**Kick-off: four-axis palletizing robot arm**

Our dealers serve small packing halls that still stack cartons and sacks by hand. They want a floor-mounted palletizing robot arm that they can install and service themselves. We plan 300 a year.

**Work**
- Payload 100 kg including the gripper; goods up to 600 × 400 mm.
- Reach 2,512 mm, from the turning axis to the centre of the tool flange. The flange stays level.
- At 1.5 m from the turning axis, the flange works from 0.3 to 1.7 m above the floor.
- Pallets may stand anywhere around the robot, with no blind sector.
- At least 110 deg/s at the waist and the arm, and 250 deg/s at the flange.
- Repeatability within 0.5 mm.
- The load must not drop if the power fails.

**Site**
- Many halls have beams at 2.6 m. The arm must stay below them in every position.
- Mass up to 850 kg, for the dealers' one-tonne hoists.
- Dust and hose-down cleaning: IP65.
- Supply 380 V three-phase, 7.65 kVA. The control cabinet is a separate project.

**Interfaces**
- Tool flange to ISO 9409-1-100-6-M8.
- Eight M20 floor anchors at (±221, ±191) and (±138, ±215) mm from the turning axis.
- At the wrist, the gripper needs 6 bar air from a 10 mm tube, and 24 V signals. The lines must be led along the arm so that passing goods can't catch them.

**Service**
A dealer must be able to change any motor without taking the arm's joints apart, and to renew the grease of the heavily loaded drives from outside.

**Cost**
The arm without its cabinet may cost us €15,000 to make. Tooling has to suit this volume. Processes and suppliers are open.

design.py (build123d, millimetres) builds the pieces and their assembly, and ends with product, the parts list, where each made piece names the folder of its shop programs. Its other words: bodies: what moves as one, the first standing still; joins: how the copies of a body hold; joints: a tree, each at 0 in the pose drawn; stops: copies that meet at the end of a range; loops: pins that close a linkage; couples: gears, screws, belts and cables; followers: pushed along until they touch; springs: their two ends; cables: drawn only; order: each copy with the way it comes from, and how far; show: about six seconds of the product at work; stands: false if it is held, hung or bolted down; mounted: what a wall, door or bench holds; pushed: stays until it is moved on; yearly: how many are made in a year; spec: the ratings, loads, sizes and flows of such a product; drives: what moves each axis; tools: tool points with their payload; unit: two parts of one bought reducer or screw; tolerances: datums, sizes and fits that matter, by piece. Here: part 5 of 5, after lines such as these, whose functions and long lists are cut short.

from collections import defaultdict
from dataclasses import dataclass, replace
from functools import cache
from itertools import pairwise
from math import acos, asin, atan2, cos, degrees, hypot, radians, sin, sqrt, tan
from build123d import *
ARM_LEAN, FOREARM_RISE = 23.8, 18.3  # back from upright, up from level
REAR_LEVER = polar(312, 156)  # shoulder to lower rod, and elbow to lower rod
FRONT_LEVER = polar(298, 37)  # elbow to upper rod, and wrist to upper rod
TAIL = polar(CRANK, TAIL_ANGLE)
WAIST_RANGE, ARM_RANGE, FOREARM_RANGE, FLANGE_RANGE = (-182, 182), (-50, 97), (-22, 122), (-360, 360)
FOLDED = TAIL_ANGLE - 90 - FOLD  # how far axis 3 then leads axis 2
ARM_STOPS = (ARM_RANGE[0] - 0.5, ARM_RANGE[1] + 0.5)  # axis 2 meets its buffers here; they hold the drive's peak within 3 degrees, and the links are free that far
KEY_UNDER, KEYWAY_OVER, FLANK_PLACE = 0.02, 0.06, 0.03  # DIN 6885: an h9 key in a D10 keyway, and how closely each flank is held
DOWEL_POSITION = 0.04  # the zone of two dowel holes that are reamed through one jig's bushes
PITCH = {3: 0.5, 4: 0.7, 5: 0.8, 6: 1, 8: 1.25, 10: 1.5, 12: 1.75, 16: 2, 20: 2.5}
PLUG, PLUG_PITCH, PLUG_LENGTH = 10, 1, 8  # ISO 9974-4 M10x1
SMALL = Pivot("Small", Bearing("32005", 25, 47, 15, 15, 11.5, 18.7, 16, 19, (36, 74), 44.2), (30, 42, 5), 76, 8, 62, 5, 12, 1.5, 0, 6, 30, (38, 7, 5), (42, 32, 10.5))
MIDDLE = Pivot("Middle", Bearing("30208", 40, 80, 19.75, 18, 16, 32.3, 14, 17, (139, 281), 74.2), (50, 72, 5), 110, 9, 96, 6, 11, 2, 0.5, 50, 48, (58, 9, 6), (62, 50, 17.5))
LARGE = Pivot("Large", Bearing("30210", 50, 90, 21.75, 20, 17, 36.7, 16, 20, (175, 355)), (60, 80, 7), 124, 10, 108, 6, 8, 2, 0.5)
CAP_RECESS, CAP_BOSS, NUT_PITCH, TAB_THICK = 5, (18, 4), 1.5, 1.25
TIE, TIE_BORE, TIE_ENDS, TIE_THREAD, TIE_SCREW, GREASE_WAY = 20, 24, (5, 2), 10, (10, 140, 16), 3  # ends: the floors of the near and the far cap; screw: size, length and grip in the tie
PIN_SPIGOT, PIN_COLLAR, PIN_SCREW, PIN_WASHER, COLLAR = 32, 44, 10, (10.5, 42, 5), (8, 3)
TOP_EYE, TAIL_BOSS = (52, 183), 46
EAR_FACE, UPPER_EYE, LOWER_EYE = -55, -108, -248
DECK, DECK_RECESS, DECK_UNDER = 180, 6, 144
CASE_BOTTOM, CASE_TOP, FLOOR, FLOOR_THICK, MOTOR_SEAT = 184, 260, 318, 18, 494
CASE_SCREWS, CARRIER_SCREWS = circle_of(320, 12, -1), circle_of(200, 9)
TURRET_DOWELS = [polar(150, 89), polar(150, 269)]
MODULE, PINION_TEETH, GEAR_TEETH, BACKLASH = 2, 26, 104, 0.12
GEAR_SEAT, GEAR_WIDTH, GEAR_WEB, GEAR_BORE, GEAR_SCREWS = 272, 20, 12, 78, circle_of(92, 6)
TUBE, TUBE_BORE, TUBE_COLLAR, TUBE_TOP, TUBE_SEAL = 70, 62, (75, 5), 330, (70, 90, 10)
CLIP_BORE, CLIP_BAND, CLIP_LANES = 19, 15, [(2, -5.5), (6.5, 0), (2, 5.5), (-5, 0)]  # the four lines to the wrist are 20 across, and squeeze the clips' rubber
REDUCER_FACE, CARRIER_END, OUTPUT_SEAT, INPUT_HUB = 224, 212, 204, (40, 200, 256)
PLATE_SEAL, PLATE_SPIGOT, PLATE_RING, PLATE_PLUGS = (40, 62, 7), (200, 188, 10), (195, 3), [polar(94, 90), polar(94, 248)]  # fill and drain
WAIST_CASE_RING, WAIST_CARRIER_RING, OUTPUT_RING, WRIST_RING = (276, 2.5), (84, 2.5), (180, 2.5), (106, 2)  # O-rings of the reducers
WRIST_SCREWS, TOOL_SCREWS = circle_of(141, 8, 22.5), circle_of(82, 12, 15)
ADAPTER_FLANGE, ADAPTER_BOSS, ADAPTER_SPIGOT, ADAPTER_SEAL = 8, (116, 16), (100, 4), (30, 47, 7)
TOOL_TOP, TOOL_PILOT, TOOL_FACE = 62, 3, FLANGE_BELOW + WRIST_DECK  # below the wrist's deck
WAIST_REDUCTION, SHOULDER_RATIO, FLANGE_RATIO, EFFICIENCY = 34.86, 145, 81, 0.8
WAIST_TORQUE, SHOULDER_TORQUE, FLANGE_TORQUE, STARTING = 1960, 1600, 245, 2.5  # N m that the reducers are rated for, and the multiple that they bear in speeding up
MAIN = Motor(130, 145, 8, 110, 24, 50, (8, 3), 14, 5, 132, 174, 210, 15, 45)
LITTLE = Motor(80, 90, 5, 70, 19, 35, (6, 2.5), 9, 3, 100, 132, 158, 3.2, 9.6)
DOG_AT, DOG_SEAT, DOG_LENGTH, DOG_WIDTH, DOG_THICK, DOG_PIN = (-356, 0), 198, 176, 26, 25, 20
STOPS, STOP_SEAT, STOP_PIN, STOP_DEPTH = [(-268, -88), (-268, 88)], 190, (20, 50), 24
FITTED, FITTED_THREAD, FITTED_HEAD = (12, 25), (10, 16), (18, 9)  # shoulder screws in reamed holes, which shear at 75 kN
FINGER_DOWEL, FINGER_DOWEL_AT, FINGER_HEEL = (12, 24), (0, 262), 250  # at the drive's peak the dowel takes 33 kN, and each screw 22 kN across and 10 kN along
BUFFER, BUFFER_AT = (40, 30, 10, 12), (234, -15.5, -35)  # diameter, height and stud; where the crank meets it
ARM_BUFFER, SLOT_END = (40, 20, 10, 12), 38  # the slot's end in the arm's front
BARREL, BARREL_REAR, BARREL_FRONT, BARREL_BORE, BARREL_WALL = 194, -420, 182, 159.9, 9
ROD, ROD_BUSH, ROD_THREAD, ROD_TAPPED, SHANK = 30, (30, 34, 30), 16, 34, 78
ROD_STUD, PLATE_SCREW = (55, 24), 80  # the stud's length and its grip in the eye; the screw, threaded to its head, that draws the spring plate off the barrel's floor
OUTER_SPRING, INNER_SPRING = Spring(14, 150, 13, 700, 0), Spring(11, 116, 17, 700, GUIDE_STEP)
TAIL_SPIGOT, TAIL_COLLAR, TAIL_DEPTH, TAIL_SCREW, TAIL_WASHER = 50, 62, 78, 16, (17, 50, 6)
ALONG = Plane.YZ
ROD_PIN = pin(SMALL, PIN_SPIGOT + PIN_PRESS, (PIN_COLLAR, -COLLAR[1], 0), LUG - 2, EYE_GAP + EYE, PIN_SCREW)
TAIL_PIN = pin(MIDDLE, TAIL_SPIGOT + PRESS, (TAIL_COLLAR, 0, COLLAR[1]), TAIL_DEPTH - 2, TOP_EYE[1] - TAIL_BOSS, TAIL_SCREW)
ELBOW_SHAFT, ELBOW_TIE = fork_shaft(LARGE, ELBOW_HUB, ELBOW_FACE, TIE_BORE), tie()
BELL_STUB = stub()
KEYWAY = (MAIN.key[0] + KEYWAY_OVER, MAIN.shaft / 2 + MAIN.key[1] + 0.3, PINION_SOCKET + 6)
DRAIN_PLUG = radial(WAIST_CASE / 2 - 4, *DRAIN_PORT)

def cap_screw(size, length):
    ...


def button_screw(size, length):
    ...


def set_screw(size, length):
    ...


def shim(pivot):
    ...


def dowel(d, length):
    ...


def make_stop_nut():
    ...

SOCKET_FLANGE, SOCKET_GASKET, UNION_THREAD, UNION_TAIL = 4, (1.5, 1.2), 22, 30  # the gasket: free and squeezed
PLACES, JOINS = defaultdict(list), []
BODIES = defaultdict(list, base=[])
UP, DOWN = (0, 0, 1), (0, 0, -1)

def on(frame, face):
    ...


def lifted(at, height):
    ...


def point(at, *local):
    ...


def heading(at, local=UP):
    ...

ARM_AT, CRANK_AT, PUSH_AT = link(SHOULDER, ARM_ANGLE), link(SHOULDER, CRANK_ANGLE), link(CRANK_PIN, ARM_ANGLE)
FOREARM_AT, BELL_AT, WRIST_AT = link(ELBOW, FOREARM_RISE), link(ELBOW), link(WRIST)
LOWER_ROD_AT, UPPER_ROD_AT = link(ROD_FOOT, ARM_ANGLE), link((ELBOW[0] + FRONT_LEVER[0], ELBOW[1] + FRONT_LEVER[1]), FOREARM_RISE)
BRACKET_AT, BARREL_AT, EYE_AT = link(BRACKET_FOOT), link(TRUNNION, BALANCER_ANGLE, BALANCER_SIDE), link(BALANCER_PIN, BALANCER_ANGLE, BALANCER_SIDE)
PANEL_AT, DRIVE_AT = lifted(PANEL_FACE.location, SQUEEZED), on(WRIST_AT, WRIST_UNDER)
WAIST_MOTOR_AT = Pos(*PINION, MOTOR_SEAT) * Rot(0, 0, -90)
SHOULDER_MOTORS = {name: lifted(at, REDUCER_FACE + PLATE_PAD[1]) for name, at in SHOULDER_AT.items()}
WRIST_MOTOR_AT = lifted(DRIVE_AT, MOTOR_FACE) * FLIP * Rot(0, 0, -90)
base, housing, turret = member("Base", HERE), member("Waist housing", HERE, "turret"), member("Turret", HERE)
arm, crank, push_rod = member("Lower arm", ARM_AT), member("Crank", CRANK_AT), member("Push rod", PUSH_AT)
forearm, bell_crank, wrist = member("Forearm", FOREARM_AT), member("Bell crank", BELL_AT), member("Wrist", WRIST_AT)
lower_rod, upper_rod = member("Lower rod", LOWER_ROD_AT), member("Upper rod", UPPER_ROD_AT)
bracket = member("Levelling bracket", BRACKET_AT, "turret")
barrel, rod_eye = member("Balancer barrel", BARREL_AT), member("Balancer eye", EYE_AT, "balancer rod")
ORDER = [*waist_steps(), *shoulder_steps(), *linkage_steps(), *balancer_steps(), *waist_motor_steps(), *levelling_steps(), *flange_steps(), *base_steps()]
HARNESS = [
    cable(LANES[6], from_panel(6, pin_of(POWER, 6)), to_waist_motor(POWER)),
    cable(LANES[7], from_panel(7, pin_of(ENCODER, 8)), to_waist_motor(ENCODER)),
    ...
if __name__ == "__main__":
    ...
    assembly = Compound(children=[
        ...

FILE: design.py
        *[at * cap_screw(10, 140) for at in PLACES["Screw M10x140"]],  # Screw M10x140
        *[at * dowel(ROD_THREAD, ROD_STUD[0]) for at in PLACES["Rod stud"]],  # Rod stud
        *[at * cap_screw(8, 20) for at in PLACES["Screw M8x20"]],  # Screw M8x20
        *[at * cap_screw(6, 20) for at in PLACES["Screw M6x20"]],  # Screw M6x20
        *[at * make_stop_nut() for at in PLACES["Nut M8"]],  # Nut M8
        *[at * cap_screw(5, 16) for at in PLACES["Screw M5x16"]],  # Screw M5x16
        *[at * set_screw(6, 8) for at in PLACES["Set screw M6x8"]],  # Set screw M6x8
        *[at * cap_screw(12, 130) for at in PLACES["Screw M12x130"]],  # Screw M12x130
        *[at * cap_screw(5, 20) for at in PLACES["Screw M5x20"]],  # Screw M5x20
        *[at * cap_screw(3, 6) for at in PLACES["Screw M3x6"]],  # Screw M3x6
        *[at * cap_screw(6, 40) for at in PLACES["Screw M6x40"]],  # Screw M6x40
        *[at * cap_screw(8, 25) for at in PLACES["Screw M8x25"]],  # Screw M8x25
        *[at * cap_screw(4, 10) for at in PLACES["Screw M4x10"]],  # Screw M4x10
        *[at * cap_screw(6, 8) for at in PLACES["Screw M6x8"]],  # Screw M6x8
        *[at * button_screw(3, 16) for at in PLACES["Button screw M3x16"]],  # Button screw M3x16
    ])

ORANGE, BLACK, STEEL = "#ee5622 paint", "black paint", "ground steel"


def made(name, material, finish=ORANGE, **more):
    return {name: {"folder": name.lower().replace(" ", "_"), "material": material, "finish": finish, **more}}


def bought(name, sold_as, material, finish, grams, threads=(), **more):
    return {name: {"bought": sold_as, "material": material, "finish": finish, "grams": grams, **({"threads": list(threads)} if threads else {}), **more}}


def thread(male, d, pitch, start, end, points=((0, 0),)):
    return [{"male": male, "d": d, "pitch": pitch, "from": [x, y, start], "to": [x, y, end]} for x, y in points]


def servo_pieces(size, sold_as, grams):
    return [bought(f"{size} motor {part}", sold_as, material, finish, g)
            for (part, material, finish), g in zip((("stator", "aluminium, iron and copper", BLACK), ("rotor", "steel and magnets", STEEL), ("brake", "steel", BLACK), ("encoder", "aluminium", BLACK)), grams)]


def seal_piece(name, size, grams):
    return bought(name, "rotary shaft seal {} x {} x {}, type A, nbr".format(*size), "rubber", "black rubber", grams)


def pivot_pieces(pivot, seal_grams, nut=None):
    b, size = pivot.bearing, pivot.size
    sold_as = f"taper roller bearing {b.name}, {b.bore} x {b.outer} x {b.width}"
    pieces = [bought(f"{size} bearing cup", sold_as, "bearing steel 100Cr6", STEEL, b.grams[0]), bought(f"{size} bearing cone", sold_as, "bearing steel 100Cr6", STEEL, b.grams[1]),
              seal_piece(f"{size} seal", pivot.seal, seal_grams), {f"{size} O-ring": {"bought": f"ORING {pivot.groove:g}x{pivot.cord}"}}]
    if pivot.shim:
        pieces.append(bought(f"{size} shim", f"shim ring for a {b.outer} mm bearing seat, {pivot.shim} thick; 0.1 to 1 in steps of 0.02, chosen on assembly", "spring steel", "steel", round(shim(pivot).volume * 0.00785, 1)))
    if nut:
        pieces.append(bought(f"{size} lock nut", f"slotted lock nut DIN 981 KM{b.bore // 5} M{b.bore}x{NUT_PITCH}", "steel C45", "blackened steel", nut[0], thread(False, b.bore, NUT_PITCH, 0, pivot.nut[1])))
        pieces.append(bought(f"{size} tab washer", f"tab washer DIN 5406 MB{b.bore // 5}, {b.bore} x {pivot.tab_washer[0]} x {TAB_THICK}", "steel DC01", "steel", nut[1]))
    return pieces


def pin_threads(section, pivot):
    return thread(True, pivot.bearing.bore, NUT_PITCH, *section.thread)


def hinge(name, carrier, moves, at, limits=None, axis=(0, 1, 0), **more):
    return {"name": name, "type": "hinge", "on": carrier, "moves": moves, "at": point(at), "axis": list(axis), **({"range": [round(v, 1) for v in limits]} if limits else {}), **more}


def loop(first, second, at):
    return {"between": [first, second], "at": point(at), "axis": [0, 1, 0]}


def drive(joint, size, copy, ratio, reducer, speed):
    """What the motor gives through its gearing, or what the reducer bears if that is less."""
    servo = MAIN if size == "Main" else LITTLE
    return {"joint": joint, "by": [f"{size} motor stator-{copy}", f"{size} motor rotor-{copy}"], "speed": speed, "brake": True,
            "rated": round(min(servo.rated * ratio * EFFICIENCY, reducer)), "peak": round(min(servo.peak * ratio * EFFICIENCY, STARTING * reducer))}


IRON, ALLOY, SHAFT_STEEL, GEAR_STEEL, BAR_ALLOY = "ductile iron", "aluminium A356", "alloy steel 42CrMo4", "case-hardening steel 16MnCr5", "aluminium 6061-T6"
MAIN_REDUCER = f"two-stage cycloidal reducer, {SHOULDER_RATIO}:1, {SHOULDER_TORQUE} N m, with main bearings for 3900 N m of tilt, seals and a keyed input hub"
WAIST_REDUCER = f"hollow two-stage cycloidal reducer, {WAIST_REDUCTION}:1, {WAIST_TORQUE} N m, with main bearings, seals and a drain port"
FLANGE_REDUCER = f"two-stage cycloidal reducer, {FLANGE_RATIO}:1, {FLANGE_TORQUE} N m, with main bearings, seals and a keyed input hub, greased for life"
SUPPORT_BEARING, PINION_SUPPORT = "thin section bearing 200 x 250 x 24, radial, 98 kN, two contact seals, greased for life", "deep groove ball bearing 6008, open, 40 x 68 x 15"
STEADY_BEARING = "deep groove ball bearing 6211-2RS, 55 x 100 x 21, greased for life"
STANDARDS = {"Screw": "ISO4762", "Hex screw": "ISO4017", "Button screw": "ISO7380", "Set screw": "ISO4026"}
# The iron castings are grade 500-7 and stress-relieved, the aluminium ones heat-treated to T6; their routes leave the furnace out
# Cap screws are of class 12.9. Every screw is set in thread-locking adhesive, and the motors' flanges in liquid gasket; neither is listed
PIECES = [
    *[made(name, IRON) for name in ("Base", "Waist housing", "Turret", "Levelling bracket", "Lower arm", "Crank", "Push rod", "Motor plate", "Balancer barrel", "Balancer eye")],
    *[made(name, ALLOY) for name in ("Forearm", "Bell crank", "Lower rod", "Upper rod", "Wrist")],
    *[made(name, BAR_ALLOY) for name in ("Small cap", "Middle cap")], made("Elbow cap", "steel C45", threads=thread(False, PLUG, PLUG_PITCH, -TIE_ENDS[0], LARGE.cap_thick + CAP_BOSS[1])),
    made("Elbow tie", SHAFT_STEEL, "blackened steel", threads=thread(True, PLUG, PLUG_PITCH, *ELBOW_TIE.thread)),
    *[made(name, SHAFT_STEEL, STEEL) for name in ("Elbow shaft", "Wrist shaft", "Crank shaft", "Steady shaft")], made("Trunnion pin", SHAFT_STEEL, "blackened steel"),
    made("Spring guide", "acetal (POM)", "white plastic"), made("Barrel liner", "HDPE", "black plastic"), *[made(name, "acetal (POM)", "black plastic") for name in ("Tube liner", "Cable drum")],
    *[made(name, "mild steel S235", "zinc steel") for name in ("Clamp plate", "Clamp bar", "Tapped bar")],
    made("Rod pin", SHAFT_STEEL, STEEL, threads=pin_threads(ROD_PIN, SMALL)), made("Tail pin", SHAFT_STEEL, STEEL, threads=pin_threads(TAIL_PIN, MIDDLE)),
    made("Bell crank stub", SHAFT_STEEL, "blackened steel", threads=pin_threads(BELL_STUB, MIDDLE)),
    *[made(name, "mild steel S235", "steel") for name in ("Small sleeve", "Middle sleeve")], *[made(name, "steel C45", STEEL) for name in ("Small cone spacer", "Middle cone spacer")],
    made("Cable tube", "steel C45", "blackened steel"), made("Centre gear", GEAR_STEEL, STEEL), made("Waist pinion", GEAR_STEEL, STEEL),
    made("Wrist adapter", BAR_ALLOY, "aluminium"), made("Tool flange", SHAFT_STEEL, "blackened steel"),
    made("Balancer cover", "steel C45"), made("Spring plate", "steel C45", "blackened steel"), made("Balancer rod", "hardened shaft steel", STEEL),
    *[made(name, "spring steel", BLACK) for name in ("Outer spring", "Inner spring")],
    made("Dog pin", "steel C45"), made("Stop dog", "structural steel S355"), made("Stop finger", "wear steel 450 HB"),
    *[made(name, "mild steel S235") for name in ("Connector panel", "Hatch cover", "Forearm cover")], made("Connector bracket", "mild steel S235", BLACK),
    *[made(name, "rubber NBR", "black rubber") for name in ("Panel gasket", "Cover gasket", "Harness clamp", "Arm cable clamp", "Forearm cable clamp", "Forearm grommet", "Core plug")],
    made("Battery board", "FR4", "green plastic"),
    *servo_pieces("Main", "AC servo motor 130 mm, 380 V, 3.8 kW, 15 N m at 2400 rpm, 45 N m peak, 3500 rpm at most, with shaft seal, 24 V brake of 20 N m, absolute encoder and thermal protector", (7600, 2600, 2200, 500)),
    *servo_pieces("Wrist", "AC servo motor 80 mm, 380 V, 1 kW, 3.2 N m at 3000 rpm, 9.6 N m peak, 4500 rpm at most, with shaft seal, 24 V brake of 4 N m, absolute encoder and thermal protector", (2200, 700, 700, 200)),
    bought("Shoulder reducer case", MAIN_REDUCER, "hardened steel", "steel", 10200), bought("Shoulder reducer carrier", MAIN_REDUCER, "hardened steel", "steel", 15600),
    bought("Shoulder reducer input", MAIN_REDUCER, "hardened steel", STEEL, 600),
    bought("Waist reducer case", WAIST_REDUCER, "hardened steel", ORANGE, 22000,
           [{"male": False, "d": PLUG, "pitch": PLUG_PITCH, "from": point(DRAIN_PLUG.location), "to": point(DRAIN_PLUG.location, 0, 0, -12)}]),
    bought("Waist reducer carrier", WAIST_REDUCER, "hardened steel", "steel", 31800, thread(False, 16, PITCH[16], DECK - DECK_RECESS, DECK - DECK_RECESS + 36, CARRIER_SCREWS)),
    bought("Waist reducer input", WAIST_REDUCER, "hardened steel", STEEL, 2200, thread(False, 6, PITCH[6], GEAR_SEAT, GEAR_SEAT - 16, GEAR_SCREWS)),
    bought("Wrist reducer case", FLANGE_REDUCER, "hardened steel", ORANGE, 2200),
    bought("Wrist reducer carrier", FLANGE_REDUCER, "hardened steel", "steel", 3100, thread(False, 8, PITCH[8], TOOL_TOP + TOOL_PILOT, TOOL_TOP + TOOL_PILOT - 17, TOOL_SCREWS)),
    bought("Wrist reducer input", FLANGE_REDUCER, "hardened steel", STEEL, 160),
    *pivot_pieces(SMALL, 8, (25, 6)), *pivot_pieces(MIDDLE, 24, (85, 12)), *pivot_pieces(LARGE, 35),
    bought("Support bearing outer ring", SUPPORT_BEARING, "bearing steel", STEEL, 1048), bought("Support bearing inner ring", SUPPORT_BEARING, "bearing steel", STEEL, 937),
    bought("Support bearing balls", SUPPORT_BEARING, "steel balls in a brass cage", "brass", 302), bought("Support bearing seal", SUPPORT_BEARING, "rubber", "black rubber", 12),
    bought("Steady bearing outer ring", STEADY_BEARING, "bearing steel", STEEL, 400), bought("Steady bearing inner ring", STEADY_BEARING, "bearing steel", STEEL, 200),
    bought("Steady bearing seal", STEADY_BEARING, "rubber", "black rubber", 4),
    bought("Pinion bearing outer ring", PINION_SUPPORT, "bearing steel", STEEL, 130), bought("Pinion bearing inner ring", PINION_SUPPORT, "bearing steel", STEEL, 66),
    seal_piece("Tube seal", TUBE_SEAL, 55), seal_piece("Plate seal", PLATE_SEAL, 27), seal_piece("Adapter seal", ADAPTER_SEAL, 16),
    {f"{name} O-ring": {"bought": "ORING {}x{}".format(*size)}
     for name, size in (("Plate", PLATE_RING), ("Waist case", WAIST_CASE_RING), ("Waist carrier", WAIST_CARRIER_RING), ("Output", OUTPUT_RING), ("Wrist", WRIST_RING))},
    bought("Trunnion bush", "flanged composite bush 20 x 23 x 21.5, flange 30", "steel strip with bronze and PTFE lining", "tin-plated steel", 20),
    bought("Rod bush", "wrapped composite bush 30 x 34 x 30", "steel strip with bronze and PTFE lining", "tin-plated steel", 45),
    bought("Grease plug", "screw plug ISO 9974-4 M10x1 with captive seal ring, steel, hexagon socket 5", "mild steel S235", ORANGE, 7, thread(True, PLUG, PLUG_PITCH, -1.5, -PLUG_LENGTH)),
    bought("Pin washer", "hardened shaft end washer {} x {} x {}".format(*PIN_WASHER), "steel C45", "blackened steel", 51),
    bought("Tail washer", "hardened shaft end washer {} x {} x {}".format(*TAIL_WASHER), "steel C45", "blackened steel", 82),
    bought("Hardened washer", "hardened washer 13 x 24 x 3, 300 HV", "steel C45", "blackened steel", 7),
    bought("Fitted screw", "hexagon socket shoulder screw ISO 7379 12 x 25, M10, class 12.9", "alloy steel", "blackened steel", 46, thread(True, FITTED_THREAD[0], PITCH[10], -FITTED[1], -FITTED[1] - FITTED_THREAD[1])),
    bought("Rod stud", f"stud DIN 976 M16 x {ROD_STUD[0]}, class 10.9", "alloy steel", "blackened steel", 73, thread(True, ROD_THREAD, PITCH[ROD_THREAD], 0, ROD_STUD[0])),
    *[bought(name, "polyurethane buffer {} x {}, 95 Shore A, on a steel plate with an M{} x {} stud".format(*size), "polyurethane and steel", "#d9772e plastic", grams, thread(True, size[2], PITCH[size[2]], 0, -size[3]))
      for name, size, grams in (("Buffer", BUFFER, 75), ("Arm buffer", ARM_BUFFER, 60))],
    bought("Cable clip", f"rubber-lined P-clip DIN 3016, {CLIP_BORE} mm, {CLIP_BAND} wide, for M6", "steel", "zinc steel", 15),
    bought("Finger dowel", "hardened dowel pin {} m6 x {}, steel, ISO 8734".format(*FINGER_DOWEL), "hardened steel, 60 HRC", STEEL, 21),
    bought("Toothed washer", "toothed lock washer DIN 6798 A M6, 11 x 0.7", "spring steel", "zinc steel", 0.4),
    bought("Grommet", "split cable grommet for a 40 mm hole, for a 13 and a 7 mm cable, nbr", "rubber", "black rubber", 34),
    bought("Circlip", "shaft circlip DIN 471 40 x 1.75, groove 37.5 x 1.85", "spring steel", "blackened spring steel", 6, flexible=True),
    bought("Stop pin", "hardened dowel pin 20 m6 x 50, steel, ISO 8734", "hardened steel, 60 HRC", ORANGE, 122),
    bought("Breather plug", "rubber bung for a 42 mm hole, with a 3 mm vent, nbr", "rubber", "black rubber", 26),
    bought("Power socket", "heavy-duty bulkhead connector size 16B with two levers, modular, 12 pins of 40 A, 20 of 16 A and earth, keyed, 500 V, IP65", "aluminium and PC", "grey paint", 240),
    bought("Encoder socket", "heavy-duty bulkhead connector size 16B with two levers, 72 pins and earth, keyed, 250 V, 10 A, IP65", "aluminium and PC", "grey paint", 240),
    bought("Socket gasket", "flange gasket for a size 16B bulkhead housing, nbr", "rubber", "black rubber", 3),
    bought("Union seal", "bonded seal M20, 20.7 x 28 x 1.5, nitrile, 400 bar", "rubber", "black rubber", 2),
    bought("Spacer", "aluminium round spacer M3 x 10, plain, outside 6", "aluminium", "aluminium", 0.6),
    bought("Signal socket", "round flange socket with cap, 24 pins, keyed, 60 V, 3 A, IP67", "aluminium", "grey paint", 70),
    bought("Air socket", "bulkhead air coupling with latched cover, 10 mm tube, 10 bar", "aluminium", "grey paint", 80),
    bought("Air union", "bulkhead push-in union, 10 mm tube, M20x1, 10 bar", "brass", "nickel", 62, thread(True, 20, 1, 0, -UNION_THREAD)),
    bought("Air union nut", "bulkhead push-in union, 10 mm tube, M20x1, 10 bar", "brass", "nickel", 8, thread(False, 20, 1, 0, 5)),
    bought("Earth terminal", "tubular cable lug, 4 mm2, for an M6 screw", "copper, tinned", "tin", 2),
    {"Dowel": {"bought": "ISO2338 12x36"}, "Washer M12": {"bought": "ISO7089 M12"}, "Nut M8": {"bought": "ISO7040 M8"}},
    {name: {"bought": f"{STANDARDS[kind]} {size}"} for name in PLACES for kind, _, size in [name.rpartition(" ")] if kind in STANDARDS},
]
WAIST_RATIO = WAIST_REDUCTION * GEAR_TEETH / PINION_TEETH
TOOL_AT = lifted(DRIVE_AT, TOOL_FACE)
SPRING_AT = on(BARREL_AT, ALONG)
DOG_SWING = round(45 - degrees(asin((DOG_WIDTH + STOP_PIN[0]) / 2 / hypot(STOPS[0][0] - DOG_AT[0], STOPS[0][1]))), 1)


def flanks(width, radius, z):
    """Both flanks of a key or keyway on the +X side of its shaft."""
    return {"features": [{"at": [radius, way * width / 2, z], "place": FLANK_PLACE} for way in (1, -1)]}


def dowel_holes(d, z):
    return {"features": [{"at": [round(x, 2), round(y, 2), z], "d": d, "position": DOWEL_POSITION} for x, y in TURRET_DOWELS]}


product = {
    "name": "Four-axis palletizing robot, 100 kg at 2,512 mm",
    "yearly": 300,
    "pieces": {name: piece for pieces in PIECES for name, piece in pieces.items()},
    "bodies": dict(BODIES),
    # Seals, bushes and dowels are drawn at their nominal size, without the oversize that they are sold with; the shafts go into warmed hubs
    "joins": JOINS,
    # The controller keeps the crank between its fold and full reach, where axis 2 leads by 71 degrees; so each axis needs the other to move with it to go from end to end, and meets a buffer if it runs alone
    # The passive hinges have no range of their own, and swing as far as their parallelograms take them
    "joints": [
        hinge("waist", "base", "turret", Pos(0, 0, DECK), WAIST_RANGE, UP),
        hinge("shoulder", "turret", "lower arm", ARM_AT, [a + ARM_LEAN for a in ARM_RANGE], after={"crank": FOREARM_RISE + ARM_RANGE[0] + FOLDED}),
        hinge("crank", "turret", "crank", CRANK_AT, [a + FOREARM_RISE for a in FOREARM_RANGE], after={"shoulder": ARM_LEAN + FOREARM_RANGE[1] - FOLDED}),
        hinge("elbow", "lower arm", "forearm", FOREARM_AT),
        hinge("crank pin", "crank", "push rod", PUSH_AT),
        hinge("bell crank", "lower arm", "bell crank", BELL_AT),
        hinge("rod foot", "turret", "lower rod", LOWER_ROD_AT),
        hinge("upper rod", "bell crank", "upper rod", UPPER_ROD_AT),
        hinge("wrist", "forearm", "wrist", WRIST_AT),
        hinge("flange", "wrist", "flange", TOOL_AT, FLANGE_RANGE, UP),
        hinge("trunnion", "turret", "balancer barrel", BARREL_AT),
        {"name": "balancer", "type": "slide", "on": "balancer barrel", "moves": "balancer rod", "at": point(lifted(SPRING_AT, BARREL_FRONT)), "axis": heading(SPRING_AT), "range": [-28, 229]},
        hinge("centre gear", "turret", "centre gear", Pos(0, 0, GEAR_SEAT), axis=UP),
        hinge("waist rotor", "turret", "waist rotor", WAIST_MOTOR_AT, axis=UP),
        hinge("shoulder rotor", "turret", "shoulder rotor", SHOULDER_MOTORS["shoulder"]),
        hinge("crank rotor", "turret", "crank rotor", SHOULDER_MOTORS["crank"]),
        hinge("flange rotor", "wrist", "flange rotor", WRIST_MOTOR_AT, axis=UP),
        hinge("cable drum", "crank", "cable drum", CRANK_AT),
        hinge("dog", "base", "dog", Pos(*DOG_AT, DOG_SEAT), (-DOG_SWING, DOG_SWING), UP),
    ],
    "stops": [{"joint": "dog", "at": at, "between": ["Stop dog-1", f"Stop pin-{k}"]} for k, at in ((1, -DOG_SWING), (2, DOG_SWING))]
             + [{"joint": "shoulder", "at": round(at + ARM_LEAN, 1), "between": ["Lower arm-1", f"Arm buffer-{k}"]} for k, at in enumerate(ARM_STOPS, 1)],
    "loops": [loop("push rod", "forearm", FOREARM_AT * Pos(*TAIL, TOP_EYE[0])), loop("lower rod", "bell crank", BELL_AT * Pos(*REAR_LEVER, LOWER_EYE)),
              loop("upper rod", "wrist", WRIST_AT * Pos(*FRONT_LEVER, EAR_FACE)), loop("balancer rod", "lower arm", EYE_AT)],
    "couples": [
        {"follows": "centre gear", "drive": "waist", "ratio": -WAIST_REDUCTION, "between": ["Waist reducer input-1", "Waist reducer carrier-1"], "unit": True},
        {"follows": "waist rotor", "drive": "centre gear", "ratio": -GEAR_TEETH / PINION_TEETH, "between": ["Waist pinion-1", "Centre gear-1"]},
        {"follows": "shoulder rotor", "drive": "shoulder", "ratio": SHOULDER_RATIO, "between": ["Shoulder reducer input-1", "Shoulder reducer carrier-1"], "unit": True},
        {"follows": "crank rotor", "drive": "crank", "ratio": SHOULDER_RATIO, "between": ["Shoulder reducer input-2", "Shoulder reducer carrier-2"], "unit": True},
        {"follows": "flange rotor", "drive": "flange", "ratio": FLANGE_RATIO, "between": ["Wrist reducer input-1", "Wrist reducer carrier-1"], "unit": True},
    ],
    "followers": [{"joint": "dog", "between": ["Stop dog-1", "Stop finger-1"], "pushed": True}],
    "springs": [{"copy": copy, "from": ["balancer rod", point(lifted(SPRING_AT, spring.ends[0]))], "to": ["balancer barrel", point(lifted(SPRING_AT, spring.ends[1]))]}
                for copy, spring in (("Outer spring-1", OUTER_SPRING), ("Inner spring-1", INNER_SPRING))],
    # With 100 kg at rest, the crank's drive holds 1,140 N m at most and the shoulder's 740 N m beside its balancer.
    "drives": [drive("waist", "Main", 3, WAIST_RATIO, WAIST_TORQUE, 128), drive("shoulder", "Main", 1, SHOULDER_RATIO, SHOULDER_TORQUE, 131),
               drive("crank", "Main", 2, SHOULDER_RATIO, SHOULDER_TORQUE, 131), drive("flange", "Wrist", 1, FLANGE_RATIO, FLANGE_TORQUE, 297)],
    "tools": [{"on": "Tool flange-1", "at": point(TOOL_AT), "payload_kg": 100}],
    # The cabinet (3 x 380 V, 7.65 kVA; isolator, two-channel stop circuit that cuts the drives, four servo drives with their fuses, brake relays) is left out.
    # Motor rails, through the power socket: 3 x 380 V PWM, 8 A rated and 24 A peak to each main motor, on 40 A pins and 4 x 2.5 mm2 (13 mm cables 1, 3, 5);
    #   2.2 A rated and 7 A peak to the wrist motor on 4 x 0.75 mm2 (8 mm cable 7).
    # Brake rail: 24 V from the cabinet, 0.9 A for each main brake and 0.5 A for the wrist's, on a pair in each motor cable, one relay each.
    # Encoder rail, through the encoder socket: 5 V, 0.15 A each from its drive, with the RS-485 pair and the winding's thermistor (7 mm cables 2, 4, 6, 8).
    # Backup rail: 3.4 V, 0.2 mA from two fused lithium cells on the battery board (5 mm cable 11), spliced into the encoder cables at the socket.
    # Tool: 24 V, 2 A and signals from the cabinet's inputs and outputs (8 mm cable 9); air at 6 bar (10 mm tube).
    # Earth: 4 mm2 from the power socket to a screw of its own on a bare pad of the panel, the base and the turret (cables 12 to 14), and a core in each motor cable.
    # The cables are rated for 360 degrees of twist a metre, and are held on both sides of waist, shoulder, elbow and wrist; the clamps are tightened in place, once the cables are in.
    # The four lines to the wrist share a braided sleeve and lie in loops at elbow and wrist; they are drawn bare, and on their shortest way at the wrist
    "cables": HARNESS,
    # The balancer's cover is closed in a press, and the springs hold the plate on the barrel's floor. With the arm upright and the plate's screw backed off by 30 mm, the rod is screwed into the eye without load.
    # That screw, which still has 34 mm of thread in the rod, is then tightened through the vent and lifts the plate; it lets the springs off in the same way. The order slides the balancer in as drawn
    "order": ORDER,
    "show": [
        {"move": {"waist": -45, "shoulder": 60, "crank": 55, "flange": 45}, "seconds": 1.2},
        {"move": {"shoulder": 82, "crank": 82}, "seconds": 0.8},
        {"move": {"shoulder": 45, "crank": 35}, "seconds": 0.8},
        {"move": {"waist": 70, "flange": -340}, "seconds": 1.5},
        {"move": {"shoulder": 78, "crank": 58}, "seconds": 0.8},
        {"move": {"waist": 0, "shoulder": 0, "crank": 0, "flange": 0}, "seconds": 1.4},
    ],
    "tolerances": {"Turret": dowel_holes(12.03, FLOOR + 8), "Waist housing": dowel_holes(12, FLOOR - 8),
                   "Main motor rotor": flanks(MAIN.key[0] - KEY_UNDER, MAIN.shaft / 2 + 1, -MAIN.shaft_length / 2),
                   "Shoulder reducer input": flanks(KEYWAY[0], MAIN.shaft / 2 + 1, INPUT_HUB[2] - MAIN.shaft_length / 2),
                   "Waist pinion": flanks(KEYWAY[0], MAIN.shaft / 2 + 1, MOTOR_SEAT - MAIN.shaft_length / 2)},
    "stands": False,
    "mounted": ["Base-1"],
    "spec": {"grams": 715000, "volts": 380, "watts": 7650, "ip": 65, "mates": [["Tool flange-1", "PCD 100"]]},
}
